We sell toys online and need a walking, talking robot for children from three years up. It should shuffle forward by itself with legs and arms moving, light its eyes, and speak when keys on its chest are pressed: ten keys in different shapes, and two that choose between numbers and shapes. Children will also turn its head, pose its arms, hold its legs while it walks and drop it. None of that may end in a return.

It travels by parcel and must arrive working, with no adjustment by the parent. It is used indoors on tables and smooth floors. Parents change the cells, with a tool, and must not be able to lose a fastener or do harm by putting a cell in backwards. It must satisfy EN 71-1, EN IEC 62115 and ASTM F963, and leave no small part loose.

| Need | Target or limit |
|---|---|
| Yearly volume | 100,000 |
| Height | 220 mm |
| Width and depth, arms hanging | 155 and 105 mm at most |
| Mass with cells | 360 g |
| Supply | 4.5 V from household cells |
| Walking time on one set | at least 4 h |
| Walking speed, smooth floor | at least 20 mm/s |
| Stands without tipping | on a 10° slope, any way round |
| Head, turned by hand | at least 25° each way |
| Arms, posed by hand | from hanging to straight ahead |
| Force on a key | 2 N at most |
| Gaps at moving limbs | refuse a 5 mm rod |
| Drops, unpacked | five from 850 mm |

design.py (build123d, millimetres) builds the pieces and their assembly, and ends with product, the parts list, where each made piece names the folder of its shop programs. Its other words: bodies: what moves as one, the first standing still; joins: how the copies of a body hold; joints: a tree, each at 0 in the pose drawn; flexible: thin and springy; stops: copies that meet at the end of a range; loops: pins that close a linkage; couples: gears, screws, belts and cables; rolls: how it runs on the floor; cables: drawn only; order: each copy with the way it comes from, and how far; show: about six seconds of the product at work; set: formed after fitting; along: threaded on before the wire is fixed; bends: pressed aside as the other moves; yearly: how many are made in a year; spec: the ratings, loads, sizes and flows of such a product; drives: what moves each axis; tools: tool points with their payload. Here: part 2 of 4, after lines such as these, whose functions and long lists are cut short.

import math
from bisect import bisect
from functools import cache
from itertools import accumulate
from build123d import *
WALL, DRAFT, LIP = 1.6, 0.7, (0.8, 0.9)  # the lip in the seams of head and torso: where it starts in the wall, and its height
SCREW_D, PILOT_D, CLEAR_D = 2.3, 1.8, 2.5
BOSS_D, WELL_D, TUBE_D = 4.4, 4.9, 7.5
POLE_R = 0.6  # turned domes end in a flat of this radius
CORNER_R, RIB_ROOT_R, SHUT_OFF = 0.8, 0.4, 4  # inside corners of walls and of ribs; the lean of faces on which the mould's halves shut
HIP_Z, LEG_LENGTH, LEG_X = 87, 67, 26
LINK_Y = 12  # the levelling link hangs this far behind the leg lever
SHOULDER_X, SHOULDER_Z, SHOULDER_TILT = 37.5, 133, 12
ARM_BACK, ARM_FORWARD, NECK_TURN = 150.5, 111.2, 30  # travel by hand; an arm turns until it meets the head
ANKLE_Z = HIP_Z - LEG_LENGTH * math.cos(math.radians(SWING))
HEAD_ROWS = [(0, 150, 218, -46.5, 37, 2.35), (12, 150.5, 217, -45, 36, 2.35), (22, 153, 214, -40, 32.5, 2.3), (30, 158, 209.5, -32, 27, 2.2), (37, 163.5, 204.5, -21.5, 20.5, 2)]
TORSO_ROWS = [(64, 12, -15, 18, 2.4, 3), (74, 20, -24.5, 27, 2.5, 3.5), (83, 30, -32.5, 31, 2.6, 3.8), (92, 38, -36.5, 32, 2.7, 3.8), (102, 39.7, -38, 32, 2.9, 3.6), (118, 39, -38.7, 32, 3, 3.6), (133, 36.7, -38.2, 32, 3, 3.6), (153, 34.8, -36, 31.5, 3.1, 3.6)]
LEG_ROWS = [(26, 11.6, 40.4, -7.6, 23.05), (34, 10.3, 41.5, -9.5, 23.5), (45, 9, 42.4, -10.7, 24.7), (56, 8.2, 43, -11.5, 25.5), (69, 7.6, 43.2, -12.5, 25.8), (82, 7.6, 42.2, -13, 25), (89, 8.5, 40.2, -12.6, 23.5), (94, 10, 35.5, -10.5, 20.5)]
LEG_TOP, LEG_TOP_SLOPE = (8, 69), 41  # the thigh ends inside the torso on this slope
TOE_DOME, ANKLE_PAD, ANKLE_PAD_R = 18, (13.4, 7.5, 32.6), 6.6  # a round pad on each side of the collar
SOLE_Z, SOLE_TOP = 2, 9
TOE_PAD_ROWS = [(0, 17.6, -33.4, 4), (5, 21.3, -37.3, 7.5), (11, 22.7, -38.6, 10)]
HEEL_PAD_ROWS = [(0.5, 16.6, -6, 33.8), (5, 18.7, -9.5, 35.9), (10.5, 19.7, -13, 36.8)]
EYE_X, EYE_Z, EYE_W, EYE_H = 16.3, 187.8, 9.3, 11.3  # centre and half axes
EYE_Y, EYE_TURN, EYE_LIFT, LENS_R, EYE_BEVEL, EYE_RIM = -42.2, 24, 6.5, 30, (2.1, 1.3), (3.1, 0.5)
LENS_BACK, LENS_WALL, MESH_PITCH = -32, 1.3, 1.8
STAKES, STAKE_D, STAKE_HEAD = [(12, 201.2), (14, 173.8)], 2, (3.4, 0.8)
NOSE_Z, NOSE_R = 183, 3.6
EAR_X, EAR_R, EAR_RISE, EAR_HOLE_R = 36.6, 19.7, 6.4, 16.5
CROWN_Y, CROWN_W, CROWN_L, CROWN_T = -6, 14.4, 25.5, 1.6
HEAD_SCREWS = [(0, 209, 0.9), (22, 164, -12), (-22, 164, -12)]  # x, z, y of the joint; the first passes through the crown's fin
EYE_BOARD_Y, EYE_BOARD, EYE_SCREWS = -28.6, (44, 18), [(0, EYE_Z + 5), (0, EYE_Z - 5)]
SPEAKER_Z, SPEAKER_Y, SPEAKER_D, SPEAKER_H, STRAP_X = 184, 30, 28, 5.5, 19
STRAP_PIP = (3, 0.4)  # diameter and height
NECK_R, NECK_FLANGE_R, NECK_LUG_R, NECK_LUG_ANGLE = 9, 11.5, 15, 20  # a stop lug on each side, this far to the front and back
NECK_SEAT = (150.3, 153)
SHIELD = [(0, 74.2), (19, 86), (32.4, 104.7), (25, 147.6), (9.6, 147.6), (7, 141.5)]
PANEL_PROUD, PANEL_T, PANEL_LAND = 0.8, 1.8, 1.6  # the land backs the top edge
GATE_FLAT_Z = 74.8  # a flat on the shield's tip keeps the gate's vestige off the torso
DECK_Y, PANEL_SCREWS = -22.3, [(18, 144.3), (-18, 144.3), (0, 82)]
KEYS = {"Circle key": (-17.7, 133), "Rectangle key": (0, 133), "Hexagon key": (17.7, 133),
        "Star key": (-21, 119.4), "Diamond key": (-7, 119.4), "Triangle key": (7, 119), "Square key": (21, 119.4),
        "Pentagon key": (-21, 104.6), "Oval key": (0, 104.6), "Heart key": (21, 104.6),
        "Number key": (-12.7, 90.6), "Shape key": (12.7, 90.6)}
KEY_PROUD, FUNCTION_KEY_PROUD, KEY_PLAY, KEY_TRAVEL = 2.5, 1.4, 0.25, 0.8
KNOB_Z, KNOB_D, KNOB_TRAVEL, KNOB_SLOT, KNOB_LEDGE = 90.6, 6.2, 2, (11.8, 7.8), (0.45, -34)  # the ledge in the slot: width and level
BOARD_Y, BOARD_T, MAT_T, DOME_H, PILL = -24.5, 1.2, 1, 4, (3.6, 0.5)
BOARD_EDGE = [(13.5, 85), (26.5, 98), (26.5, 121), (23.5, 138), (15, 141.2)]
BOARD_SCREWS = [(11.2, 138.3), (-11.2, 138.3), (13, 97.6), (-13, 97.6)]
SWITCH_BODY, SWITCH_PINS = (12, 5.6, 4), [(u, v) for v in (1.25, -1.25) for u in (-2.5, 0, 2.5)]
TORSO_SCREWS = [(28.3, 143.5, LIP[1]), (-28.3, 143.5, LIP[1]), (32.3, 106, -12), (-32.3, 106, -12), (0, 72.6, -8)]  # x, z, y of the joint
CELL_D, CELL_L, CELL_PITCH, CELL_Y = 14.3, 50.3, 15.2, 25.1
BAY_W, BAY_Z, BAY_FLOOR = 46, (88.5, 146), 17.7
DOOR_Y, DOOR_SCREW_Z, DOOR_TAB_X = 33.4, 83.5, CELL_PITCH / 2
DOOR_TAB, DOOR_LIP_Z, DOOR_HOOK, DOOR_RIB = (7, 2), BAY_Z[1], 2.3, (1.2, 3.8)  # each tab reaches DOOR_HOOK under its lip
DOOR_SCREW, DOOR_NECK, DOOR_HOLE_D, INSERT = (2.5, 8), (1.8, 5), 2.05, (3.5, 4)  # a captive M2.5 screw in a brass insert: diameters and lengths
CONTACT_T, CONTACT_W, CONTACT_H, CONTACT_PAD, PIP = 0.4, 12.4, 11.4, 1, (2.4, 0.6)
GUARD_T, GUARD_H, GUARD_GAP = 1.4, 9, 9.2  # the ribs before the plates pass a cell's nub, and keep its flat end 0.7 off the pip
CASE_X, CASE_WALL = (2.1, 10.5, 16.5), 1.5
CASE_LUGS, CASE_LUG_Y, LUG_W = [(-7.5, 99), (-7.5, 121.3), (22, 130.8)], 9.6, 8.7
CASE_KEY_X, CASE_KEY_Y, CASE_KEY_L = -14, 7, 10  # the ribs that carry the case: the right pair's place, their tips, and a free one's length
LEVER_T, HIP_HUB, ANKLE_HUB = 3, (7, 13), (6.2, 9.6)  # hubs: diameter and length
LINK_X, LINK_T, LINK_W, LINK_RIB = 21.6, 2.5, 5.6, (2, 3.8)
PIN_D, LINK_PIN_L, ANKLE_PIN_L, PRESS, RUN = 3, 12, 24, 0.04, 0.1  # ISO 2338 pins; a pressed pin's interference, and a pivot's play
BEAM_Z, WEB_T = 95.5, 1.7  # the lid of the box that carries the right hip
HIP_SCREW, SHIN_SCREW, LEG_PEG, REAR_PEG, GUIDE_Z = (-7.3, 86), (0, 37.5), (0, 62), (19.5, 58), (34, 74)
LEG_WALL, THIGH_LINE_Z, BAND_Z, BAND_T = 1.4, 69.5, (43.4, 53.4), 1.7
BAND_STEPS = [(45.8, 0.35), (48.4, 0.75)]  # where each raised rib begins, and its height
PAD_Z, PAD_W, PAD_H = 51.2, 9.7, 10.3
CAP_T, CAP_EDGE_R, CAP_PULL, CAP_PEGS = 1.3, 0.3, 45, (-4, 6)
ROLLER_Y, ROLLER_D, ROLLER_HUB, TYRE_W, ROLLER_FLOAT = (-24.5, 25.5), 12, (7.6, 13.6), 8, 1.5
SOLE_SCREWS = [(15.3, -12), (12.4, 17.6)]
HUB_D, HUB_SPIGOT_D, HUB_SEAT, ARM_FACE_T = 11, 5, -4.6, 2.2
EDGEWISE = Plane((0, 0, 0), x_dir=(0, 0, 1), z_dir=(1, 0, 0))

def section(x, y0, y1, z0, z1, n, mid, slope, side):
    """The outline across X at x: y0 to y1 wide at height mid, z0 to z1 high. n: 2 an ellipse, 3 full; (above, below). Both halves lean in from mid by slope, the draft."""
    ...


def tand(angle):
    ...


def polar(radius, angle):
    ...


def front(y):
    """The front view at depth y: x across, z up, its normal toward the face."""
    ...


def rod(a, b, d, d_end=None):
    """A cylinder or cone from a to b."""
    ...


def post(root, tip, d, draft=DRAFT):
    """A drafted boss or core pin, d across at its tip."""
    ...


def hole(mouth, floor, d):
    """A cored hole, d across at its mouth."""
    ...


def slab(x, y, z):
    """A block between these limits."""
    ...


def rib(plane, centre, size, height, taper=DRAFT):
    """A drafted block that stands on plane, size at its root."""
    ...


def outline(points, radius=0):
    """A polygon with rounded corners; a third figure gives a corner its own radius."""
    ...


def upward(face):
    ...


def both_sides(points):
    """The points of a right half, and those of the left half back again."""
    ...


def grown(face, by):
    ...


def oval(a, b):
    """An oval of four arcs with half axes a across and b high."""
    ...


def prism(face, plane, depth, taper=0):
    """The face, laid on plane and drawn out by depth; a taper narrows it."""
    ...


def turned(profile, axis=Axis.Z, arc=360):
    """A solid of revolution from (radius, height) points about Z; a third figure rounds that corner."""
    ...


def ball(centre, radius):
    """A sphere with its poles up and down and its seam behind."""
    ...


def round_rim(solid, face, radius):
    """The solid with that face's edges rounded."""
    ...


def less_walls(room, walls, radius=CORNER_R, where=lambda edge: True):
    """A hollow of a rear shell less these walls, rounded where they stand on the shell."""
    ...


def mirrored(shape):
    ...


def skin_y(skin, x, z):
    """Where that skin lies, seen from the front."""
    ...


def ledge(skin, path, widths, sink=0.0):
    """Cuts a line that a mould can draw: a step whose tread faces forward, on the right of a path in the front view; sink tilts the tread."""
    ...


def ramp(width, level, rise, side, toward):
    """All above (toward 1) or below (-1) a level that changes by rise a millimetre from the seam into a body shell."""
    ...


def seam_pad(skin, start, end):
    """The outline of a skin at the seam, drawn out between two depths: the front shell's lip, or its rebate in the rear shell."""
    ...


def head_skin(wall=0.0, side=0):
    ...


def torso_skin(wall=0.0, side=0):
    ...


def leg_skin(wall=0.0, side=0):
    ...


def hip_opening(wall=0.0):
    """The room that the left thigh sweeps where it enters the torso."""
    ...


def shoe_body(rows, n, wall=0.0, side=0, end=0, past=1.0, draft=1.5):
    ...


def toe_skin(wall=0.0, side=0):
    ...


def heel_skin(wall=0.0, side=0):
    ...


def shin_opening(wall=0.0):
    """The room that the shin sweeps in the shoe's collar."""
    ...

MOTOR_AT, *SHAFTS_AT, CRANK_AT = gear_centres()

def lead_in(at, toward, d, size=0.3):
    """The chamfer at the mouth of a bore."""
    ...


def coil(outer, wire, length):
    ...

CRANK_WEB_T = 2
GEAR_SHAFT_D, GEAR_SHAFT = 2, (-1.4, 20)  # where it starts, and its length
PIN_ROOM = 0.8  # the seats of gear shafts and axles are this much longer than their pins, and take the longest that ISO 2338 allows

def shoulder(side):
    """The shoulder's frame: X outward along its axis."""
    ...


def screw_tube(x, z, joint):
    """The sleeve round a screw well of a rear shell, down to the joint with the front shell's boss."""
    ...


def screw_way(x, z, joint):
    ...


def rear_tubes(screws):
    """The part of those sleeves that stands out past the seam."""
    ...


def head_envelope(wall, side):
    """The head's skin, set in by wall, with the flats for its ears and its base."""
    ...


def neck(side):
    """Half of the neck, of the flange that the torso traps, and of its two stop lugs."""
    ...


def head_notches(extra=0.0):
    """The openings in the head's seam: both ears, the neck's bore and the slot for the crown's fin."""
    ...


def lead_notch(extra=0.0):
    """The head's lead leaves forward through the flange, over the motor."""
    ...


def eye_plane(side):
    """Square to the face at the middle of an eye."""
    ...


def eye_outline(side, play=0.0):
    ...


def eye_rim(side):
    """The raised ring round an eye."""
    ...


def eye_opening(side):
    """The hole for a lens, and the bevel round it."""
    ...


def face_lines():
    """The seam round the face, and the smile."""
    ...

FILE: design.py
@cache
def face_moulding():
    """The face shell without the studs for its lenses."""
    stakes = [(side * x, z) for side in (1, -1) for x, z in STAKES]
    with BuildPart() as room:
        add(head_envelope(WALL, -1))
        add([post((x, -50, z), (x, -abs(joint), z), BOSS_D - 0.3) for x, z, joint in HEAD_SCREWS], mode=Mode.SUBTRACT)
        add([post((x, -50, z), (x, EYE_BOARD_Y, z), BOSS_D - 0.2) for x, z in EYE_SCREWS], mode=Mode.SUBTRACT)
        add([post((x, -50, z), (x, LENS_BACK - LENS_WALL, z), 3.9) for x, z in stakes], mode=Mode.SUBTRACT)
        add(rib(front(-48), (0, 176.4), (9.4, 3.6), -5.2), mode=Mode.SUBTRACT)
        add([prism(eye_outline(side, 1.7), front(-50), -50 - LENS_BACK + LENS_WALL + 0.3, DRAFT) for side in (1, -1)], mode=Mode.SUBTRACT)
    with BuildPart() as nose:
        add(ball((0, HEAD_ROWS[0][3] + 1.7, NOSE_Z), NOSE_R))
        add(slab((-9, 9), (HEAD_ROWS[0][3] + 0.9, 0), (170, 200)), mode=Mode.SUBTRACT)
    with BuildPart() as shell:
        add(head_envelope(0, -1))
        add(face_lines(), mode=Mode.SUBTRACT)
        add([eye_rim(side) for side in (1, -1)])
        add([nose.part, neck(-1), seam_pad(head_envelope(LIP[0], -1), -0.3, LIP[1])])
        add(room.part, mode=Mode.SUBTRACT)
        add([eye_opening(side) for side in (1, -1)], mode=Mode.SUBTRACT)
        add([*head_notches(), lead_notch()], mode=Mode.SUBTRACT)
        add([hole((x, -abs(joint), z), (x, -abs(joint) - 9.5, z), PILOT_D) for x, z, joint in HEAD_SCREWS], mode=Mode.SUBTRACT)
        add([hole((x, EYE_BOARD_Y, z), (x, EYE_BOARD_Y - 12, z), PILOT_D) for x, z in EYE_SCREWS], mode=Mode.SUBTRACT)
    return shell.part


def make_face_shell(staked=True):
    """Four studs are melted over the lenses' ears; as moulded they are straight."""
    head_d, head_h = STAKE_HEAD
    end = LENS_BACK + (head_h if staked else head_h * (head_d / STAKE_D) ** 2)
    stakes = [(side * x, z) for side in (1, -1) for x, z in STAKES]
    with BuildPart() as shell:
        add(face_moulding())
        add([rod((x, LENS_BACK - LENS_WALL - 0.2, z), (x, end, z), STAKE_D) for x, z in stakes])
        if staked:
            add([rod((x, LENS_BACK, z), (x, end, z), head_d) for x, z in stakes])
    return shell.part


def sound_holes():
    return [(0, SPEAKER_Z)] + [(u, SPEAKER_Z + v) for count, radius in ((6, 4.6), (12, 9.2)) for u, v in (polar(radius, 360 * k / count) for k in range(count))]


def make_rear_head():
    """Carries the speaker."""
    strap_y = SPEAKER_Y - SPEAKER_H
    with BuildPart() as seat:
        add(rod((0, 42, SPEAKER_Z), (0, SPEAKER_Y - 2, SPEAKER_Z), SPEAKER_D + 3.6, SPEAKER_D + 2.6))
        add([rod((0, SPEAKER_Y - 4, SPEAKER_Z), (0, end, SPEAKER_Z), mouth, floor) for end, mouth, floor in ((SPEAKER_Y, SPEAKER_D + 0.5, SPEAKER_D + 0.2), (43, SPEAKER_D - 1.4, SPEAKER_D - 2.6))], mode=Mode.SUBTRACT)
    with BuildPart() as hollow:
        add(head_envelope(WALL, 1))
        fillet([e for flat in hollow.faces().filter_by(GeomType.CONE) for e in flat.edges() if e.center().Y > 0], CORNER_R)
    with BuildPart() as room:
        add(less_walls(hollow.part, [seat.part, *(screw_tube(*screw) for screw in HEAD_SCREWS)]))
        add([post((way * STRAP_X, 42, SPEAKER_Z), (way * STRAP_X, strap_y, SPEAKER_Z), BOSS_D) for way in (1, -1)], mode=Mode.SUBTRACT)
    with BuildPart() as shell:
        add(head_envelope(0, 1))
        add(seam_pad(head_envelope(LIP[0] - 0.08, -1), -1, LIP[1] + 0.2), mode=Mode.SUBTRACT)
        add(neck(1))
        add(room.part, mode=Mode.SUBTRACT)
        add(rear_tubes(HEAD_SCREWS))
        add(head_notches(), mode=Mode.SUBTRACT)
        add([way for screw in HEAD_SCREWS for way in screw_way(*screw)], mode=Mode.SUBTRACT)
        add([hole((way * STRAP_X, strap_y, SPEAKER_Z), (way * STRAP_X, strap_y + 7.1, SPEAKER_Z), PILOT_D) for way in (1, -1)], mode=Mode.SUBTRACT)
        add([rod((x, SPEAKER_Y, z), (x, 40, z), 1.8) for x, z in sound_holes()], mode=Mode.SUBTRACT)
    return shell.part


def make_speaker_strap():
    """Its pip bears on the magnet, so the screws bow the strap and it presses the speaker into its seat."""
    pip_d, pip_h = STRAP_PIP
    with BuildPart() as strap:
        with BuildSketch():
            SlotCenterToCenter(2 * STRAP_X, 6.5)
            Circle(6.5)
            with GridLocations(2 * STRAP_X, 0, 2, 1):
                Circle(CLEAR_D / 2, mode=Mode.SUBTRACT)
        extrude(amount=WALL)
        with BuildSketch():
            Circle(pip_d / 2)
        extrude(amount=-pip_h, taper=10)
    return strap.part


def lens_ball(inset):
    plane = eye_plane(1)
    return ball(plane.origin - plane.z_dir * LENS_R, LENS_R - inset)


@cache
def lens():
    """A tinted cup with a fine mesh on its dome, and two ears."""
    bars = [MESH_PITCH * k for k in range(-6, 7)]
    with BuildSketch() as mesh:
        with Locations(*((EYE_X + u, EYE_Z) for u in bars[2:-2])):
            Rectangle(0.4, 30)
        with Locations(*((EYE_X, EYE_Z + v) for v in bars[1:-1])):
            Rectangle(30, 0.4)
        add(eye_outline(1, -0.7), mode=Mode.INTERSECT)
    with BuildPart() as grooves:
        add(prism(upward(mesh.face()), front(LENS_BACK), 20))
        add(lens_ball(0.2), mode=Mode.SUBTRACT)
    with BuildPart() as room:
        add(prism(eye_outline(1, -LENS_WALL + 0.15), front(LENS_BACK), 16, DRAFT))
        add(lens_ball(LENS_WALL), mode=Mode.INTERSECT)
        fillet(room.faces().filter_by(GeomType.SPHERE).edges(), LENS_WALL / 2)
    with BuildPart() as cup:
        add(prism(eye_outline(1), front(LENS_BACK), 16, 0.55))
        add(lens_ball(0), mode=Mode.INTERSECT)
        with BuildSketch(front(LENS_BACK)):
            for x, z in STAKES:
                with Locations((x, z)):
                    SlotCenterPoint(((EYE_X - x) * 0.15, (EYE_Z - z) * 0.15), (0, 0), 4.6)
        extrude(amount=LENS_WALL)
        add([room.part, grooves.part], mode=Mode.SUBTRACT)
        add([rod((x, LENS_BACK + 1, z), (x, LENS_BACK - 2, z), STAKE_D + 0.2) for x, z in STAKES], mode=Mode.SUBTRACT)
    return cup.part


def make_left_lens():
    return lens()


def make_right_lens():
    with BuildPart() as cup:
        add(mirrored(lens()))
    return cup.part


def ear_flat(radius, wall=0.0):
    """How far out the head's flat lies at that radius from the ear's axis."""
    return EAR_X + 1.2 - wall - radius * 0.07


def make_ear():
    """A dome about Z, with a groove that the head's seam traps."""
    throat, collar, rim = EAR_HOLE_R - 0.1, EAR_HOLE_R + 1.3, ear_flat(EAR_HOLE_R) + 0.05
    under = ear_flat(collar, WALL) - 0.1
    radius = (EAR_R ** 2 + (EAR_RISE - 0.7) ** 2) / (2 * (EAR_RISE - 0.7))
    with BuildPart() as ear:
        with BuildSketch(Plane.XZ) as profile:
            with BuildLine():
                RadiusArc((POLE_R, EAR_X + EAR_RISE), (EAR_R, EAR_X + 0.7), radius)
                Polyline((EAR_R, EAR_X + 0.7), (EAR_R, rim), (throat, rim), (throat, under), (collar, under), (collar, under - 1.2), (throat - 1.3, under - 1.2), (throat - 1.4, EAR_X + 1.4))
                crest = RadiusArc((throat - 1.4, EAR_X + 1.4), (POLE_R, EAR_X + EAR_RISE - WALL), WALL - radius) @ 1
                Polyline(crest, (0, crest.Y), (0, EAR_X + EAR_RISE), (POLE_R, EAR_X + EAR_RISE))
            make_face()
            fillet(profile.vertices().sort_by_distance((throat - 1.4, EAR_X + 1.4, 0))[0], CORNER_R)
        revolve(axis=Axis.Z)
    return ear.part


def crown_outline():
    return Pos(0, CROWN_Y) * oval(CROWN_W, CROWN_L)


def crown_screw_way():
    x, z, _ = HEAD_SCREWS[0]
    return rod((x, -1.2, z), (x, 40, z), CLEAR_D)


def make_crown():
    """An oval pad. Its fin stands in a slot of the head's seam, and the top screw passes through it."""
    with BuildPart() as crown:
        add(prism(crown_outline(), Plane.XY.offset(205), 16, 1))
        add(head_skin(-CROWN_T), mode=Mode.INTERSECT)
        fillet(crown.faces().sort_by(Axis.Z)[-1].edges(), 1)
        add(head_skin(-0.05), mode=Mode.SUBTRACT)
        add(rib(Plane.XY.offset(218.6), (0, 0), (11, 1.9), -13.4, 0.55))
        add(crown_screw_way(), mode=Mode.SUBTRACT)
    return crown.part


def bare_board(edge, screws, leads):
    with BuildPart() as board:
        with BuildSketch():
            Polygon(*edge, align=None)
            with Locations(*screws):
                Circle(CLEAR_D / 2, mode=Mode.SUBTRACT)
            with Locations(*leads):
                Circle(LEAD_HOLE_D / 2, mode=Mode.SUBTRACT)
        extrude(amount=BOARD_T, dir=(0, 0, 1))
    return board.part


EYE_BOARD_EDGE = [(u * EYE_BOARD[0] / 2, v * EYE_BOARD[1] / 2) for u, v in ((1, -1), (1, 1), (-1, 1), (-1, -1))]
LEAD_HOLE_D, LAMP_LEADS, EYE_PADS = 0.9, (-1.27, 1.27), [(-8, -6), (-5.5, -6)]


def make_eye_board():
    """Its top carries the two lamps and faces the eyes."""
    return bare_board(EYE_BOARD_EDGE, [(x, z - EYE_Z) for x, z in EYE_SCREWS], [(side * EYE_X + u, 0) for side in (1, -1) for u in LAMP_LEADS] + EYE_PADS)


# ---------------------------------------------------------------- Torso

@cache
def shield():
    """The outline of the chest panel."""
    tip, bulge, side, corner, shoulder_, notch = SHIELD
    flip = lambda p: (-p[0], p[1])
    with BuildSketch() as sketch:
        with BuildLine():
            ThreePointArc(tip, bulge, side)
            Polyline(side, corner, shoulder_, notch, flip(notch), flip(shoulder_), flip(corner), flip(side))
            ThreePointArc(flip(side), flip(bulge), tip)
        make_face()
        for point, radius in ((tip, 2), (side, 5), (corner, 7), (shoulder_, 1.2), (notch, 2.6)):
            for p in {point, flip(point)}:
                fillet(sketch.vertices().sort_by_distance((*p, 0))[0], radius)
    return upward(sketch.face())


def tub(inset=0.0):
    """The recess of the front shell in which the panel lies, grown by inset."""
    return prism(grown(shield(), 0.5 + inset), front(-42), -42 - DECK_Y - inset, 0.9)


def along_shoulder(side, start, end, d):
    return shoulder(side) * rod((start, 0, 0), (end, 0, 0), d)


def torso_notches(extra=0.0):
    """The openings in the torso's seam for the neck and the shoulder hubs."""
    return [rod((0, 0, 147), (0, 0, 156), 2 * (NECK_R + 0.15 + extra)), *(along_shoulder(side, -7, 2, HUB_D + 0.25 + 2 * extra) for side in (1, -1))]


def neck_seat(side):
    """The land on which the neck's friction ring lies."""
    low, high = NECK_SEAT
    return Rot(0, 0, 90 - 90 * side) * turned([(0, low + 1.5), (12, low + 1.5), (12, high - 0.1), (0, high + 0.3)], arc=180)


def neck_stops(side):
    """Two blocks under the shoulders, whose radial faces meet the head's lugs at both sides at once."""
    (x0, y0), (x1, y1), low = *(polar(r, NECK_LUG_ANGLE + NECK_TURN) for r in (NECK_FLANGE_R + 0.4, NECK_LUG_R + 0.6)), NECK_SEAT[0] - 1.65
    with BuildPart() as stop:
        add(rib(front(30), ((x0 + x1) / 2, low + 2), (x1 - x0 + 0.4, 4.4), 30 - y0 + 1, 0.55))
        add(prism(outline([(x0 - 1, y0 - (y1 - y0) / (x1 - x0)), (x1 + 1, y1 + (y1 - y0) / (x1 - x0)), (x1 + 1, 0), (x0 - 1, 0)]), Plane.XY.offset(low - 1), 7), mode=Mode.SUBTRACT)
    return [Rot(0, 0, 90 - 90 * side) * block for block in (stop.part, mirrored(stop.part))]


def torso_room(side, hollow):
    """The hollow of a torso half, less its shoulder bearings, the neck's stops and the pads at neck and crotch."""
    with BuildPart() as room:
        add(hollow)
        for way in (1, -1):
            root = Plane((0, 26 * side * way, 0), x_dir=(1, 0, 0), z_dir=(0, -side * way, 0))
            add(shoulder(way) * rib(root, (0, 0), (-2 * HUB_SEAT + 0.64, HUB_D + 4.2), 28), mode=Mode.SUBTRACT)
        add([ramp(26, NECK_SEAT[0] + 0.1, -0.012, side, 1), ramp(30, TORSO_ROWS[0][0] + 2.5, 0.015, side, -1)], mode=Mode.SUBTRACT)
        add(neck_stops(side), mode=Mode.SUBTRACT)
    return room.part


def tub_rim():
    """A flat land where the recess runs out into the shoulder."""
    rim = Edge.make_spline([Vector(p) for p in ((26.4, 136), (25.9, 139), (25.3, 142), (23.2, 145.5), (19.1, 147), (15, 147), (10.4, 147))])
    return ledge(torso_skin(0, -1), rim, [0.6, 1.2, 1.6, 1.8, 1.9, 1.9, 1.9, 1.9, 1.9, 1.8, 1.7])


def make_front_torso():
    with BuildPart() as room:
        add(torso_room(-1, torso_skin(WALL, -1)))
        add(tub(WALL), mode=Mode.SUBTRACT)
        add([post((x, -33, z), (x, joint, z), BOSS_D - 0.2) for x, z, joint in TORSO_SCREWS], mode=Mode.SUBTRACT)
    with BuildPart() as shell:
        add([torso_skin(0, -1), seam_pad(torso_skin(LIP[0], -1), -0.3, LIP[1])])
        add(room.part, mode=Mode.SUBTRACT)
        add(slab((-12.4, 12.4), (0, 2), (145, 155)), mode=Mode.SUBTRACT)
        add(neck_seat(-1))
        add(tub(), mode=Mode.SUBTRACT)
        add([tub_rim(), mirrored(tub_rim())], mode=Mode.SUBTRACT)
        add([hip_opening(), mirrored(hip_opening())], mode=Mode.SUBTRACT)
        add(torso_notches(), mode=Mode.SUBTRACT)
        add(prism(grown(outline(both_sides(BOARD_EDGE)), 0.4), front(DECK_Y - 0.5), -3), mode=Mode.SUBTRACT)
        add([rod((x, DECK_Y - 1, z), (x, DECK_Y + 2, z), CLEAR_D) for x, z in PANEL_SCREWS], mode=Mode.SUBTRACT)
        add([hole((x, joint, z), (x, joint - 7.5, z), PILOT_D) for x, z, joint in TORSO_SCREWS], mode=Mode.SUBTRACT)
    return shell.part


BAY_MID, BAY_H = sum(BAY_Z) / 2, BAY_Z[1] - BAY_Z[0]
PACK_Y = DOOR_Y + WALL


def cell_bay(extra=0.0):
    """The bay with its rounded corners, from its floor out through the back."""
    depth = PACK_Y + 1 - BAY_FLOOR + extra
    bay = rib(front(PACK_Y + 1), (0, BAY_MID), (BAY_W + 0.4 + 2 * extra, BAY_H + 0.4 + 2 * extra), depth, 0.6)
    bay = bay.fillet(1.5 * CORNER_R + extra, bay.edges().group_by(Axis.Y)[1])
    return round_rim(bay, bay.faces().sort_by(Axis.Y)[0], CORNER_R + extra)


def door_outline(play=0.0, foot=0.0):
    """The door, with its tongue for the screw and two notches for the lips; its seat runs out at the foot."""
    w, low, high, notch = BAY_W / 2 + 1.2 + play, BAY_Z[0] - 2.6 - foot, BAY_Z[1] + 0.9 + play, DOOR_LIP_Z - 0.2 + play
    tongue, outer, inner = DOOR_SCREW_Z - 3.6 - foot, DOOR_TAB_X + DOOR_TAB[0] / 2 + 0.5 - play, DOOR_TAB_X - DOOR_TAB[0] / 2 - 0.5 + play
    return outline(both_sides([(4.5, tongue, 2), (4.5, low, 1), (w, low, 2), (w, high, 1.5), (outer, high), (outer, notch), (inner, notch), (inner, high)]))


def pack():
    """The raised frame of the cell bay on the back."""
    w, low, high = BAY_W / 2 + 3.4, BAY_Z[0] - 3, BAY_Z[1] + 4.3
    return prism(outline(both_sides([(5, DOOR_SCREW_Z - 4, 2.5), (5, low, 1), (w, low, 3), (w, high, 6)])), front(12), 12 - PACK_Y, 1)


def bay_slots(extra=0.0):
    """Two pockets behind the lips for the door's tabs, cored through the bay's floor by blades that lean 3 degrees where they shut on the cavity.
    Their play lets the door's foot lift the screw out of its boss before the door slides down."""
    root, high = BAY_FLOOR - WALL - 0.5, DOOR_HOOK + 0.15
    depth = DOOR_Y + RUN + extra - root
    grow = 2 * depth * tand(3) + 2 * extra
    roof = ramp(BAY_W, DOOR_LIP_Z + high + extra + (root + depth) * tand(0.6), -tand(0.6), 1, 1)
    return [rib(front(root), (way * DOOR_TAB_X, DOOR_LIP_Z + high / 2), (DOOR_TAB[0] + 0.6 + grow, high + grow), -depth, 3).cut(roof) for way in (1, -1)]


def door_lips():
    """They bridge those pockets, flush with the back."""
    return [slab((way * DOOR_TAB_X - DOOR_TAB[0] / 2 - 0.3, way * DOOR_TAB_X + DOOR_TAB[0] / 2 + 0.3), (DOOR_Y, PACK_Y), (DOOR_LIP_Z, BAY_Z[1] + 2)) for way in (1, -1)]


INSERT_Y = PACK_Y - DOOR_NECK[1]  # the insert's outer face


def insert_seat(extra=0.0):
    """The insert is melted in from inside, against a shoulder; the seat is drawn as it is afterwards."""
    return rod((0, INSERT_Y - INSERT[1] - 1, DOOR_SCREW_Z), (0, INSERT_Y, DOOR_SCREW_Z), INSERT[0] - 2 * PRESS + 2 * extra)


def door_screw_way(extra=0.0):
    return rod((0, INSERT_Y, DOOR_SCREW_Z), (0, PACK_Y, DOOR_SCREW_Z), DOOR_SCREW[0] + 0.3 + 2 * extra)


CONTACTS = [(-CELL_PITCH / 2, 1, 2), (CELL_PITCH, 1, 1), (-CELL_PITCH, -1, 1), (CELL_PITCH / 2, -1, 2)]  # x, top or foot of the bay, cells touched
TAB_X, TAB_W, TAB_BEND, TAB_LEG = 18.1, 2.2, 0.3, 1.9  # each plate's tab goes through the bay's floor this far from the middle


def contact_z(end):
    """The face of the contact plates at the top (1) or the foot (-1) of the bay."""
    return BAY_MID + end * (BAY_H / 2 - CONTACT_PAD - CONTACT_T)


def bay_dividers():
    return [rib(front(BAY_FLOOR - 0.3), (way * CELL_PITCH / 2, BAY_MID), (1.5, 40), -4.2) for way in (1, -1)]


def bay_ribs():
    """Pads behind the contact plates, and guards before them on both sides of each cell's axis."""
    floor, ribs, outer = front(BAY_FLOOR - 0.3), [], CELL_PITCH + GUARD_GAP / 2
    guards = [(way * x, width) for way in (1, -1) for x, width in ((CELL_PITCH / 2, CELL_PITCH - GUARD_GAP), (outer + 2.2, 4.4))]
    for end in (1, -1):
        ribs += [rib(floor, (k * CELL_PITCH, contact_z(end) + end * (CONTACT_T + 0.85)), (2.4, 1.7), -CONTACT_H, 0.55) for k in (-1, 0, 1)]
        ribs += [rib(floor, (x, contact_z(end) - end * GUARD_T / 2), (width, GUARD_T), -GUARD_H - 0.3, 0.55) for x, width in guards]
    return ribs


def case_keys():
    """Ribs on the back of the bay, with tapered tips. Four reach between the gear case's webs and take the legs' loads off the lug screws; the fifth lies along its floor."""
    play, root = 0.05, BAY_FLOOR - WALL / 2
    below, above = (CRANK_AT[1] + way * (CRANK_WEB_T / 2 + play) for way in (-1, 1))
    lid, lug, left, middle = BEAM_Z + WEB_T / 2 + play, CASE_LUGS[2][1] - LUG_W / 2 - play, CASE_X[2] + WALL / 2 + 0.1, CASE_X[0] - WALL / 2 - 0.1
    spans = [(CASE_KEY_X, lid, below), (CASE_KEY_X, above, above + CASE_KEY_L), (left, below - CASE_KEY_L, below), (left, above, lug), (middle, lug + 1, lug + 1 + CASE_KEY_L)]
    blades = [rib(front(root), (x, (low + high) / 2), (WALL, high - low), root - CASE_KEY_Y, 0.55) for x, low, high in spans]
    blades[2:4] = [blade.chamfer(0.5, None, blade.faces().sort_by(Axis.X)[0].edges().sort_by(Axis.Z)[::3]) for blade in blades[2:4]]  # clear of the gear cover's fillets
    return [blade.chamfer(1, None, blade.faces().sort_by(Axis.Y)[0].edges().filter_by(Axis.X)) for blade in blades]


@cache
def rear_hip_opening(extra=0.0):
    """The cell bay's corner hangs into it, clear of the thigh."""
    return hip_opening(-extra).cut(cell_bay(WALL + 0.15 - extra)).solid()


def make_rear_torso():
    """The back is. Over the bay the shell runs out flat onto its wall, and needs no rounding."""
    tubes = [screw_tube(*screw) for screw in TORSO_SCREWS]
    hollow = less_walls(torso_skin(WALL, 1), [cell_bay(WALL).fuse(*tubes[:2])], where=lambda e: e.center().Z < SHOULDER_Z or abs(e.center().X) > BAY_W / 2 + 2 * WALL)
    hollow = less_walls(less_walls(hollow, tubes[2:]), case_keys(), RIB_ROOT_R)
    with BuildPart() as room:
        add(torso_room(1, hollow))
        add([post((x, BAY_FLOOR, z), (x, CASE_LUG_Y, z), BOSS_D) for x, z in CASE_LUGS], mode=Mode.SUBTRACT)
        add(post((0, 40, DOOR_SCREW_Z), (0, INSERT_Y - INSERT[1], DOOR_SCREW_Z), 2 * INSERT[0] + 0.2), mode=Mode.SUBTRACT)
    with BuildPart() as bay:
        add(less_walls(cell_bay(), bay_dividers(), RIB_ROOT_R))
        add(bay_ribs(), mode=Mode.SUBTRACT)
    with BuildPart() as shell:
        add(torso_skin(0, 1))
        add(seam_pad(torso_skin(LIP[0] - 0.08, -1), -1, LIP[1] + 0.2), mode=Mode.SUBTRACT)
        add(pack())
        fillet(shell.edges(Select.NEW), CORNER_R)
        add([post((x, 8, z), (x, 24, z), TUBE_D + 0.2) for x, z, _ in TORSO_SCREWS[:2]])
        add(room.part, mode=Mode.SUBTRACT)
        add([neck_seat(1), *rear_tubes(TORSO_SCREWS)])
        add([rear_hip_opening(), mirrored(rear_hip_opening())], mode=Mode.SUBTRACT)
        add(torso_notches(), mode=Mode.SUBTRACT)
        add([bay.part, prism(door_outline(0.2, 4), front(DOOR_Y), -3)], mode=Mode.SUBTRACT)
        add(door_lips())
        add(bay_slots(), mode=Mode.SUBTRACT)
        add([way for screw in TORSO_SCREWS for way in screw_way(*screw)], mode=Mode.SUBTRACT)
        add([hole((x, CASE_LUG_Y, z), (x, BAY_FLOOR - 1, z), PILOT_D) for x, z in CASE_LUGS], mode=Mode.SUBTRACT)
        add([insert_seat(), door_screw_way(), lead_in((0, INSERT_Y - INSERT[1], DOOR_SCREW_Z), (0, 1, 0), INSERT[0] - 2 * PRESS)], mode=Mode.SUBTRACT)
        add([rib(front(BAY_FLOOR + 0.2), (way * TAB_X, contact_z(end) + end * CONTACT_T / 2), (TAB_W + 0.9, 1.3), WALL + 0.4) for way in (1, -1) for end in (1, -1)], mode=Mode.SUBTRACT)
    return shell.part


def make_cell_door():
    """Two tabs hook under the lips, and four ribs between and beside the cells keep it flat. Its screw is driven once through the tight hole, and then hangs in it by its neck."""
    (tab_w, tab_t), (rib_t, rib_h), foot, top = DOOR_TAB, DOOR_RIB, BAY_Z[0] + DOOR_HOOK + 0.8, DOOR_LIP_Z - 1
    with BuildPart() as door:
        add(prism(door_outline(), front(DOOR_Y), -WALL))
        add([slab((way * DOOR_TAB_X - tab_w / 2, way * DOOR_TAB_X + tab_w / 2), (DOOR_Y - tab_t, DOOR_Y), (DOOR_LIP_Z - 3.5, DOOR_LIP_Z + DOOR_HOOK)) for way in (1, -1)])
        chamfer(door.faces().group_by(Axis.Z)[-1].edges().filter_by(Axis.X).group_by(Axis.Y)[0], 0.8)
        add([rib(front(DOOR_Y), (way * x, (foot + top) / 2), (rib_t, top - foot), rib_h) for way in (1, -1) for x in (DOOR_TAB_X, BAY_W / 2 - 1.1)])
        with BuildSketch(front(PACK_Y)):
            with Locations((0, BAY_Z[1] - 10)), GridLocations(0, 2.4, 1, 4):
                SlotOverall(14, 1.2)
        extrude(amount=0.35, mode=Mode.SUBTRACT)
        add(rod((0, 30, DOOR_SCREW_Z), (0, 40, DOOR_SCREW_Z), DOOR_HOLE_D), mode=Mode.SUBTRACT)
    return door.part


TAB_STEM = WALL + 0.02 - TAB_BEND
TAB_L = round(TAB_STEM + math.pi / 2 * (TAB_BEND + CONTACT_T / 2) + TAB_LEG, 2)


def tab_x(cells):
    return TAB_X - CELL_PITCH if cells == 1 else CELL_PITCH / 2 - TAB_X


def contact_outline(cells, tab=TAB_L):
    """X across the bay, Y up from its floor."""
    w, left, right = (CONTACT_W + (cells - 1) * CELL_PITCH) / 2, tab_x(cells) - TAB_W / 2, tab_x(cells) + TAB_W / 2
    return [*both_sides([(w, 0, 1), (w, CONTACT_H, 1)]), (left, 0, 0.3), (left, -tab), (right, -tab), (right, 0, 0.3)]


def contact_pips(cells):
    return [((k - (cells - 1) / 2) * CELL_PITCH, CELL_Y - BAY_FLOOR) for k in range(cells)]


def contact_plate(cells, bent=True):
    """A pip meets each cell's nub or centres its spring. The tab is bent over behind the bay's floor, where an end contact takes its lead."""
    back, (d, high) = -TAB_STEM - TAB_BEND, PIP
    with BuildPart() as plate:
        extrude(outline(contact_outline(cells, TAB_STEM if bent else TAB_L)), CONTACT_T)
        for face, mode in ((0, Mode.ADD), (CONTACT_T, Mode.SUBTRACT)):
            add([rod((*at, face), (*at, face - high), d + 2 * high, d) for at in contact_pips(cells)], mode=mode)
        if bent:
            with BuildSketch(Plane.YZ.offset(tab_x(cells))):
                add(outline([(-1, 0), (-1, CONTACT_T), (back - CONTACT_T, CONTACT_T, TAB_BEND + CONTACT_T), (back - CONTACT_T, -TAB_BEND - TAB_LEG), (back, -TAB_BEND - TAB_LEG), (back, 0, TAB_BEND)]))
            extrude(amount=TAB_W / 2, both=True)
    return plate.part


def make_bridge_contact():
    return contact_plate(2)


def make_end_contact():
    return contact_plate(1)


CELL_SPRING = dict(outer=5, wire=0.5, length=contact_z(1) - contact_z(-1) - CELL_L - PIP[1])


def make_cell_spring():
    return coil(**CELL_SPRING)


def heart(extra):
    """Two lobes and a round tip, joined by their tangents."""
    lobe, lobe_r, tip, tip_r = Vector(2.7, 2.1), 3.1 + extra, Vector(0, -4.3), 0.6 + extra
    out = math.degrees(math.atan2(lobe.Y - tip.Y, lobe.X) - math.acos((tip_r - lobe_r) / (lobe - tip).length))
    low, high = tip + Vector(polar(tip_r, out)), lobe + Vector(polar(lobe_r, out))
    with BuildSketch() as sketch:
        with BuildLine():
            Line(low, high)
            ThreePointArc(high, lobe + Vector(polar(lobe_r, 45)), (0, lobe.Y + math.sqrt(lobe_r ** 2 - lobe.X ** 2)))
            mirror(about=Plane.YZ)
            ThreePointArc(low, tip - Vector(0, tip_r), (-low.X, low.Y))
        make_face()
    return upward(sketch.face())


@cache
def key_outline(name, extra=0.0):
    """A key's shape about its middle, grown by extra."""
    star = [(*polar(6.9, 90 + 36 * k), 0.45) if k % 2 == 0 else (*polar(3, 90 + 36 * k), 0) for k in range(10)]
    polygons = {"Rectangle key": (both_sides([(6.8, -3.4), (6.8, 3.4)]), 0.5), "Hexagon key": ([polar(5.6, 60 * k) for k in range(6)], 0.6), "Star key": (star, 0),
                "Diamond key": (both_sides([(0, -7), (4.4, 0), (0, 7)]), 0.5), "Triangle key": (both_sides([(5.5, -3.2), (0, 6.5)]), 0.5),
                "Square key": (both_sides([(4.15, -4.15), (4.15, 4.15)]), 0.5), "Pentagon key": ([polar(5.7, 90 + 72 * k) for k in range(5)], 0.6)}
    if name == "Heart key":
        return heart(extra)
    if name in polygons:
        face = outline(*polygons[name])
    elif name == "Circle key":
        face = Face(Wire.make_circle(5.75))
    else:
        face = oval(7.8, 4.1) if name == "Oval key" else oval(4.1, 2.2)
    return upward(Face(face.outer_wire().offset_2d(extra, Kind.ARC))) if extra else face


def chest_y(x, z, wall):
    """Where the chest's skin lies, set in by wall."""
    return skin_y(torso_skin(wall, -1), x, z)


def knob_slot():
    return Pos(0, KNOB_Z) * upward(SlotOverall(*KNOB_SLOT, mode=Mode.PRIVATE).face())


def panel_land():
    """Fills the feather edge behind a top corner of the shield, where the chest falls away to the shoulder."""
    rim = Edge.make_spline([Vector(p) for p in ((25, 139), (24.5, 141.5), (23.2, 144.2), (21.2, 145.7), (19, 146.1), (14, 146.1), (8, 146.1))])
    return ledge(torso_skin(PANEL_T - PANEL_PROUD, -1), rim, [-0.3, 0.6, 1.4, *[PANEL_LAND] * 12])

def make_chest_panel():
    slot = knob_slot()
    with BuildSketch() as edge:
        add(shield())
        split(bisect_by=Plane.ZX.offset(GATE_FLAT_Z))
    with BuildPart() as room:
        add(torso_skin(PANEL_T - PANEL_PROUD, -1))
        add([panel_land(), mirrored(panel_land())], mode=Mode.SUBTRACT)
        add([post((x, -45, z), (x, DECK_Y, z), BOSS_D - 0.2) for x, z in PANEL_SCREWS], mode=Mode.SUBTRACT)
        add([post((x, -45, z), (x, BOARD_Y, z), BOSS_D - 0.2) for x, z in BOARD_SCREWS], mode=Mode.SUBTRACT)
        add(prism(grown(slot, 1.1), front(-40), -40 - BOARD_Y + KNOB_FOOT + 1.4, DRAFT), mode=Mode.SUBTRACT)
    with BuildPart() as panel:
        add(prism(upward(edge.face()), front(-20), 25))
        add(torso_skin(-PANEL_PROUD, -1), mode=Mode.INTERSECT)
        fillet(panel.faces().sort_by(Axis.Y)[0].edges(), 0.9)
        add(room.part, mode=Mode.SUBTRACT)
        add([prism(Pos(*at) * key_outline(name, KEY_PLAY), front(-26), 20) for name, at in KEYS.items()], mode=Mode.SUBTRACT)
        add([prism(slot, front(-38), -38 - KNOB_LEDGE[1], 0.55), prism(grown(slot, -KNOB_LEDGE[0]), front(KNOB_LEDGE[1] - 0.5), -8, 0.55)], mode=Mode.SUBTRACT)
        add([hole((x, y, z), (x, chest_y(x, z, 1.6) + 0.3, z), PILOT_D) for screws, y in ((PANEL_SCREWS, DECK_Y), (BOARD_SCREWS, BOARD_Y)) for x, z in screws], mode=Mode.SUBTRACT)
    return panel.part


KEY_FOOT = BOARD_Y - DOME_H
SLIM_KEYS = {"Diamond key": 2.3, "Star key": 2.3, "Triangle key": 2.3, "Number key": 2, "Shape key": 2}  # the bores of their stems
KEY_WEBS = {"Oval key": 6.6, "Square key": 6.6, "Pentagon key": 3.8}  # the web in a hollow key meets its walls, or stays well clear of them
FUNCTION_KEYS = ("Number key", "Shape key")


def key_flange(name):
    """A key's flange, and the level of its flat back."""
    x, z = KEYS[name]
    with BuildSketch() as flange:
        add(Pos(x, z) * key_outline(name, 0.9))
        with Locations(*BOARD_SCREWS):
            Circle(BOSS_D / 2 + 0.35, mode=Mode.SUBTRACT)
    face = upward(flange.face())
    return face, round(max(chest_y(p.X, p.Y, PANEL_T - PANEL_PROUD) for p in (face.outer_wire() @ (k / 12) for k in range(12))) + 1.1, 1)


def key(name):
    """A hollow cap whose face follows the panel; its stem stands on a dome of the mat."""
    (x, z), (flange, back) = KEYS[name], key_flange(name)
    proud = PANEL_PROUD + (FUNCTION_KEY_PROUD if name in FUNCTION_KEYS else KEY_PROUD)
    with BuildPart() as brim:
        add(prism(flange, front(back), 10, 0.6))
        add(torso_skin(PANEL_T - PANEL_PROUD + 0.03, -1), mode=Mode.INTERSECT)
    with BuildPart() as cap:
        add(prism(Pos(x, z) * key_outline(name), front(back), 14, 0.55))
        add(torso_skin(-proud, -1), mode=Mode.INTERSECT)
        if name != "Star key":
            fillet(cap.faces().sort_by(Axis.Y)[0].edges(), 0.3)
        add(brim.part)
        roof = chest_y(x, z, -proud) + 1.8
        if name in SLIM_KEYS:
            add(post((x, back, z), (x, KEY_FOOT, z), SLIM_KEYS[name] + 2))
            add(hole((x, KEY_FOOT, z), (x, roof + 0.4, z), SLIM_KEYS[name]), mode=Mode.SUBTRACT)
        else:
            hollow = key_outline(name).scale(1 - 1.25 / key_outline(name).outer_wire().distance_to((0, 0, 0)), about=(0, 0, 0))
            add(prism(Pos(x, z) * hollow, front(back + 0.2), 14, 0.6) & torso_skin(1.6 - proud, -1), mode=Mode.SUBTRACT)
            add(rib(front(roof - 0.9), (x, z), (1.7, KEY_WEBS.get(name, 5.2)), roof - 0.9 - KEY_FOOT))
    return cap.part


def make_circle_key():
    return key("Circle key")


def make_rectangle_key():
    return key("Rectangle key")


def make_hexagon_key():
    return key("Hexagon key")


def make_star_key():
    return key("Star key")


def make_diamond_key():
    return key("Diamond key")


def make_triangle_key():
    return key("Triangle key")


def make_square_key():
    return key("Square key")


def make_pentagon_key():
    return key("Pentagon key")


def make_oval_key():
    return key("Oval key")


def make_heart_key():
    return key("Heart key")


def make_number_key():
    return key("Number key")


def make_shape_key():
    return key("Shape key")


SWITCH_LEVER, KNOB_L = (2, 4), 9.6
KNOB_FOOT = SWITCH_BODY[2] + 0.3


def make_power_knob():
    """Z points out of the chest. It slips over the switch's square lever, and its two ears keep it behind the panel."""
    with BuildPart() as knob:
        add(turned([(0, 0), (KNOB_D / 2 + 0.1, 0), (KNOB_D / 2, KNOB_L, 1.8), (0, KNOB_L)]))
        with BuildSketch():
            RectangleRounded(4, KNOB_SLOT[1] + 2.4, 1)
        extrude(amount=1.1)
        add([rib(Plane.XY, (0, 0), (SWITCH_LEVER[0] + 0.2, SWITCH_LEVER[0] + 0.2), KNOB_L - 2, 0.55)], mode=Mode.SUBTRACT)
    return knob.part


DOME_R, PILL_Z, VENT = 4.2, KEY_TRAVEL, (1.2, 0.35)


def make_key_mat():
    """Z points out of the chest. Twelve domes of 50 Shore A, each with a shallow skirt and a carbon pill under its pad; a groove under each row vents them to both edges."""
    roof = PILL_Z + PILL[1]
    with BuildPart() as mat:
        with BuildSketch():
            add(grown(outline(both_sides(BOARD_EDGE)), -0.5))
            with Locations(*BOARD_SCREWS):
                Circle(BOSS_D / 2 + 0.05, mode=Mode.SUBTRACT)
            with Locations((0, KNOB_Z - 2)):
                Rectangle(SWITCH_BODY[0] + 1.5, SWITCH_BODY[1] + 9, mode=Mode.SUBTRACT)
        extrude(amount=MAT_T)
        with Locations(*KEYS.values()):
            add(turned([(0, MAT_T), (DOME_R - 0.1, MAT_T), (2.8, 2), (2.7, DOME_H), (0, DOME_H)]))
            add(turned([(0, 0), (DOME_R - 0.5, 0), (DOME_R - 0.6, 0.75), (2.3, 1.75), (2.05, 1.75), (2, roof), (0, roof)]), mode=Mode.SUBTRACT)
        add([rib(Plane.XY, (0, KEYS[name][1]), (60, VENT[0]), VENT[1], 10) for name in ("Circle key", "Star key", "Oval key", "Number key")], mode=Mode.SUBTRACT)
    return mat.part


def make_main_board():
    """Its top carries the key pads and the switch, and faces the panel."""
    return bare_board(both_sides(BOARD_EDGE), BOARD_SCREWS, [(u, KNOB_Z + v) for u, v in SWITCH_PINS])


# ---------------------------------------------------------------- Legs and shoes

def above_thigh(extra=0.0):
    """All above the slope on which the thigh ends."""
    (x, z), rise = LEG_TOP, tand(LEG_TOP_SLOPE)
    return prism(outline([(x - 8, z - 8 * rise - extra), (x + 40, z + 40 * rise - extra), (x - 8, z + 40 * rise)]), front(40), 80)


def shin_end(side):
    """The plane on which a leg half ends inside the shoe."""
    return Plane((LEG_X, 0, LEG_ROWS[0][0]), z_dir=(-side * tand(SHUT_OFF), 0, 1))


def thigh_line(side):
    with BuildPart() as line:
        add(slab((LEG_X - side * 0.5, LEG_X + side * 25), (-20, 35), (THIGH_LINE_Z - 0.3, THIGH_LINE_Z + 0.3)))
        add(leg_skin(0.3, side), mode=Mode.SUBTRACT)
    return line.part


def leg_well(side, extra=0.0):
    """The screw well at the outer hip (1) or the inner shin (-1)."""
    at, seat = (HIP_SCREW, LEG_X + 4 + WALL) if side > 0 else (SHIN_SCREW, LEG_X - LEVER_T / 2 - WALL)
    return post((LEG_X + side * 22, *at), (seat - side * extra, *at), WELL_D - 0.2 + 2 * extra)


def link_guides(far):
    """Two forks astride the levelling link's rib. They hold its eyes in line with their pins while the leg is fitted, and brace it."""
    rib_t, rib_h = LINK_RIB
    with BuildPart() as forks:
        add([rib(Plane.YZ.offset(far), (LINK_Y, z), (rib_t + 4, 1.5), LEG_X - 1 - far, 0.55) for z in GUIDE_Z])
        add(rib(Plane.YZ.offset(LEG_X - 1), (LINK_Y, 55), (rib_t + 0.9, 60), LINK_X + LINK_T + rib_h + 1.4 - LEG_X, 3), mode=Mode.SUBTRACT)
    return forks.solids()


@cache
def leg_half(side):
    """The outer (1) or inner (-1) half of the left leg. Both clamp the leg lever."""
    far, face = LEG_X + side * 22, LEG_X + side * LEVER_T / 2
    with BuildPart() as room:
        add(leg_skin(LEG_WALL, side))
        if side > 0:
            add([post((far, *HIP_SCREW), (LEG_X + 4, *HIP_SCREW), TUBE_D - 0.3), post((far, *SHIN_SCREW), (face, *SHIN_SCREW), BOSS_D), *link_guides(far)], mode=Mode.SUBTRACT)
        else:
            add(post((far, *SHIN_SCREW), (face, *SHIN_SCREW), TUBE_D - 0.3), mode=Mode.SUBTRACT)
        add([post((far, *at), (x, *at), BOSS_D if side > 0 else 3.6) for at, x in ((LEG_PEG, face), (REAR_PEG, LEG_X + side * 0.05))], mode=Mode.SUBTRACT)
    with BuildPart() as half:
        add(leg_skin(0, side))
        add(thigh_line(side), mode=Mode.SUBTRACT)
        add(room.part, mode=Mode.SUBTRACT)
        add(above_thigh(), mode=Mode.SUBTRACT)
        split(bisect_by=shin_end(side))
        add(leg_well(side), mode=Mode.SUBTRACT)
        if side > 0:
            add([rod((LEG_X, *HIP_SCREW), (LEG_X + 7, *HIP_SCREW), CLEAR_D), hole((face, *SHIN_SCREW), (face + 11, *SHIN_SCREW), PILOT_D)], mode=Mode.SUBTRACT)
            add([hole((LEG_X, *at), (LEG_X + depth, *at), 2.45) for at, depth in ((LEG_PEG, 14), (REAR_PEG, 11))], mode=Mode.SUBTRACT)
        else:
            add(rod((LEG_X, *SHIN_SCREW), (LEG_X - 5, *SHIN_SCREW), CLEAR_D), mode=Mode.SUBTRACT)
            add([hole((start, *at), (LEG_X + 4, *at), 2.36) for at, start in ((LEG_PEG, face - 0.2), (REAR_PEG, LEG_X - 0.3))])
    return half.part


def make_left_outer_leg():
    return leg_half(1)


def make_left_inner_leg():
    return leg_half(-1)


def make_right_outer_leg():
    with BuildPart() as half:
        add(mirrored(leg_half(1)))
    return half.part


def make_right_inner_leg():
    with BuildPart() as half:
        add(mirrored(leg_half(-1)))
    return half.part


def band_ring(z, thick):
    """The leg's outline at the knee, grown by thick."""
    _, inner, outer, face, back = ((a + b) / 2 for a, b in zip(LEG_ROWS[2], LEG_ROWS[3]))
    return EDGEWISE * section(z, -back - thick, -face + thick, inner - thick, outer + thick, (2.7, 2.7), LEG_X, 0, 0)


@cache
def band_outside():
    """The knee band's ring, its two raised ribs and its oval pad."""
    face = (LEG_ROWS[2][3] + LEG_ROWS[3][3]) / 2
    with BuildPart() as pad:
        add(ball((LEG_X, face - 4.3 + 26, PAD_Z), 26))
        add(prism(Pos(LEG_X, PAD_Z) * oval(PAD_W, PAD_H), front(-5), 15), mode=Mode.INTERSECT)
    with BuildPart() as band:
        add(Solid.make_loft([band_ring(BAND_Z[0], BAND_T - 0.5), band_ring(PAD_Z, BAND_T), band_ring(BAND_Z[1], BAND_T - 0.15)], ruled=True))
        for z, high in BAND_STEPS:
            add(Solid.make_loft([band_ring(z, BAND_T + high - 0.1), band_ring(PAD_Z, BAND_T + high + 0.05)], ruled=True))
        add(pad.part)
    return band.part


BAND_PLAY = 0.04


def make_left_knee_band():
    """Slid up the leg's taper and cemented."""
    with BuildPart() as band:
        add(band_outside())
        add(leg_skin(-BAND_PLAY), mode=Mode.SUBTRACT)
    return band.part


def make_right_knee_band():
    with BuildPart() as band:
        add(mirrored(make_left_knee_band()))
    return band.part


CAP_FRAME = Rot(CAP_PULL, 0, 0)  # the toe cap's Z points forward and up
AXLE_Z, AXLE_D, CRADLE_X = ROLLER_D / 2, 2, (ROLLER_HUB[1] / 2 + 0.2, 9.9)
AXLE_SLOT_X = (GEAR_SHAFT[1] + PIN_ROOM) / 2
SHOE_PEGS = [(-32, 20), (31, 20)]


def cap_pegs(d, start=16, end=60):
    return [CAP_FRAME * rod((0, v, start), (0, v, end), d) for v in CAP_PEGS]


def welt(shift=0.0):
    """All below the joint of shoe and sole, which rises a little to both sides for draft."""
    return prism(outline(both_sides([(0, SOLE_TOP + shift), (40, SOLE_TOP + shift + 40 * tand(0.65)), (40, -8)])), front(55), 110)


def shoe_envelope(wall, side):
    with BuildPart() as shoe:
        add([toe_skin(wall, side), heel_skin(wall, side)])
        if not wall:
            add(welt(), mode=Mode.SUBTRACT)
    return shoe.part


def axle_ribs(side):
    """They carry the robot from the shoe's wall onto the axles: a bulkhead up to the roof at the toe, a deep rib at the heel."""
    far, low = side * 26, SOLE_TOP - 1.5
    return [rib(Plane.YZ.offset(far), (y - ROLLER_FLOAT / 2, (low + top) / 2), (1.8, top - low), side * CRADLE_X[0] - far, 0.55) for y, top in zip(ROLLER_Y, (42, 23))]


def shoe_half(side):
    """The half of a shoe toward +x (1) or -x (-1), about the lever's ankle pin. Both ankle pins are pressed in, as far as a shoulder."""
    far, pins, boss, end = side * 26, [(0, ANKLE_Z), (LINK_Y, ANKLE_Z)], side * (ANKLE_HUB[1] / 2 + 0.2), side * ANKLE_PIN_L / 2
    with BuildPart() as ribs:
        with BuildSketch(Plane.YZ.offset(side * 11.5)):
            with Locations((-25, 14.6), (-23, 20)):
                SlotOverall(20, 0.9, rotation=13)
        extrude(amount=side * 15)
        add(toe_skin(0.45, side), mode=Mode.SUBTRACT)
    with BuildPart() as room:
        add(shoe_envelope(WALL, side))
        add([rod((far, *at), (boss, *at), 6.8, 5.8) for at in pins], mode=Mode.SUBTRACT)
        add([post((far, *at), (side * 0.05, *at), 4) for at in SHOE_PEGS], mode=Mode.SUBTRACT)
        add([rib(Plane.YZ.offset(far), (y, SOLE_TOP + 3.2), (4.6, 8.8), side * (x - 2.1) - far) for x, y in SOLE_SCREWS], mode=Mode.SUBTRACT)
        add(axle_ribs(side), mode=Mode.SUBTRACT)
    with BuildPart() as half:
        add(shoe_envelope(0, side))
        add(ball((side * ANKLE_PAD[0], *ANKLE_PAD[1:]), ANKLE_PAD_R) & slab((side * 15.5, far), (-10, 20), (20, 45)))
        add(ribs.part, mode=Mode.SUBTRACT)
        add(room.part, mode=Mode.SUBTRACT)
        add(shin_opening(), mode=Mode.SUBTRACT)
        add([slab((side * CRADLE_X[0], side * CRADLE_X[1]), (y - ROLLER_FLOAT - 1.6, y + 1.6), (AXLE_Z + AXLE_D / 2 + 0.05, SOLE_TOP + 0.14)) for y in ROLLER_Y])
        for at, floor in zip(pins, (15.2, 18.2)):
            add([rod((0, *at), (end, *at), PIN_D - PRESS), post((boss, *at), (end - side * 2.5, *at), PIN_D - PRESS), lead_in((boss, *at), (side, 0, 0), PIN_D, 0.4), hole((end, *at), (side * floor, *at), 2)], mode=Mode.SUBTRACT)
        add([hole((side * x, y, SOLE_TOP - 0.1), (side * x, y, SOLE_TOP + 6.4), PILOT_D) for x, y in SOLE_SCREWS], mode=Mode.SUBTRACT)
        add(cap_pegs(2.5, 26), mode=Mode.SUBTRACT)
        if side > 0:
            add([cut for at in SHOE_PEGS for cut in (hole((0, *at), (5, *at), 2.1), lead_in((0.05, *at), (1, 0, 0), 2.05, 0.25))], mode=Mode.SUBTRACT)
        else:
            add([hole((-0.3, *at), (2.8, *at), 2) for at in SHOE_PEGS])
    return half.part


def make_left_shoe_half():
    return shoe_half(1)


def make_right_shoe_half():
    return shoe_half(-1)


def cap_outline():
    """The toe cap seen along its Z: a tongue down to the sole, and two wings."""
    flank = [(7.6, -23), (8.4, -17), (10.6, -11.4), (15.3, -5), (19.2, 1.8), (19.3, 8)]  # the wings end 1 mm early, where their edge would be a feather
    with BuildSketch() as sketch:
        with BuildLine():
            for way in (1, -1):
                Spline(*((way * u, v) for u, v in flank))
            Line(flank[0], (-flank[0][0], flank[0][1]))
            Spline(*both_sides([flank[-1], (16.4, 12.7), (10, 15.6), (0, 16.4)]))
        make_face()
    return upward(sketch.face())


def cap_skin(wall):
    return CAP_FRAME.inverse() * toe_skin(wall)


def make_toe_cap():
    """Covers the seam of the shoe, and is pegged and cemented to both halves. Its inner edge is rounded, since the wings would end in a feather."""
    with BuildPart() as room:
        add(cap_skin(-0.05))
        for v in CAP_PEGS:
            top = max(p.Z for p, _ in cap_skin(-0.05).find_intersection_points(Axis((0.1, v, 0), (0, 0, 1))))
            add(rod((0, v, top - 2.6), (0, v, 60), 2.4), mode=Mode.SUBTRACT)
    with BuildPart() as cap:
        add(prism(cap_outline(), Plane.XY.offset(26), 24))
        add(cap_skin(-CAP_T), mode=Mode.INTERSECT)
        add(room.part, mode=Mode.SUBTRACT)
        fillet(cap.edges(Select.NEW), CAP_EDGE_R)
        add(CAP_FRAME.inverse() * slab((-30, 30), (-50, 20), (0, SOLE_TOP + 0.15)), mode=Mode.SUBTRACT)
    return cap.part


def sole_envelope(wall=0.0):
    """Toe pad and heel pad, set in by wall."""
    with BuildPart() as sole:
        for rows, n in ((TOE_PAD_ROWS, 2.35), (HEEL_PAD_ROWS, 2.6)):
            add(shoe_body(rows, n, wall, past=0.5, draft=0))
        add(welt(wall / 2), mode=Mode.INTERSECT)
        split(bisect_by=Plane.XY.offset(SOLE_Z + wall))
    return sole.part


RATCHET_R, RATCHET_TEETH, RATCHET_GAP = (4, 5.35), 10, 0.25


def roller_window(y, top):
    return rib(Plane.XY, (0, y - ROLLER_FLOAT / 2 - 0.1), (2 * CRADLE_X[0] + 0.18, ROLLER_D + ROLLER_FLOAT + 0.8), top, 0.8)


def sole_wells(extra=0.0):
    return [post((way * x, y, 0), (way * x, y, SOLE_TOP - 2.2 + extra), WELL_D - 0.2 + 2 * extra) for x, y in SOLE_SCREWS for way in (1, -1)]


def make_sole():
    """Each axle floats in a slot; pushed back, its roller runs onto the ratchet edge before it and locks."""
    floor, top, nose, crest = Plane.XY.offset(SOLE_Z + 1), AXLE_Z + AXLE_D / 2, -RATCHET_R[1] - RATCHET_GAP, SOLE_TOP - 0.2
    edge = outline([(nose - 3.2, AXLE_Z), (nose, AXLE_Z), (nose, AXLE_Z + 0.8), (nose - 1, crest), (nose - 3.2, crest)])
    with BuildPart() as room:
        add(sole_envelope(WALL))
        add([post((way * x, y, SOLE_Z), (way * x, y, SOLE_TOP + 1), TUBE_D - 0.5) for x, y in SOLE_SCREWS for way in (1, -1)], mode=Mode.SUBTRACT)
        add([rib(floor, (way * (CRADLE_X[0] + 2), y - ROLLER_FLOAT / 2), (4.6, 6.4), top - SOLE_Z - 1) for y in ROLLER_Y for way in (1, -1)], mode=Mode.SUBTRACT)
        add([rib(floor, (5.55, y - ROLLER_FLOAT - AXLE_Z - 2.8), (2.8, 5.2), crest - SOLE_Z - 1) for y in ROLLER_Y], mode=Mode.SUBTRACT)
    with BuildPart() as sole:
        add(sole_envelope())
        add(room.part, mode=Mode.SUBTRACT)
        add([roller_window(y, SOLE_TOP) for y in ROLLER_Y], mode=Mode.SUBTRACT)
        add([slab((-AXLE_SLOT_X, AXLE_SLOT_X), (y - ROLLER_FLOAT - AXLE_D / 2, y + AXLE_D / 2), (AXLE_Z - AXLE_D / 2 - 0.1, top + 0.5)) for y in ROLLER_Y], mode=Mode.SUBTRACT)
        add([prism(Pos(y, 0) * edge, Plane.YZ.offset(TYRE_W / 2 + 0.4), 2.3) for y in ROLLER_Y])
        add(sole_wells() + [rod((way * x, y, 0), (way * x, y, 12), CLEAR_D) for x, y in SOLE_SCREWS for way in (1, -1)], mode=Mode.SUBTRACT)
    return sole.part
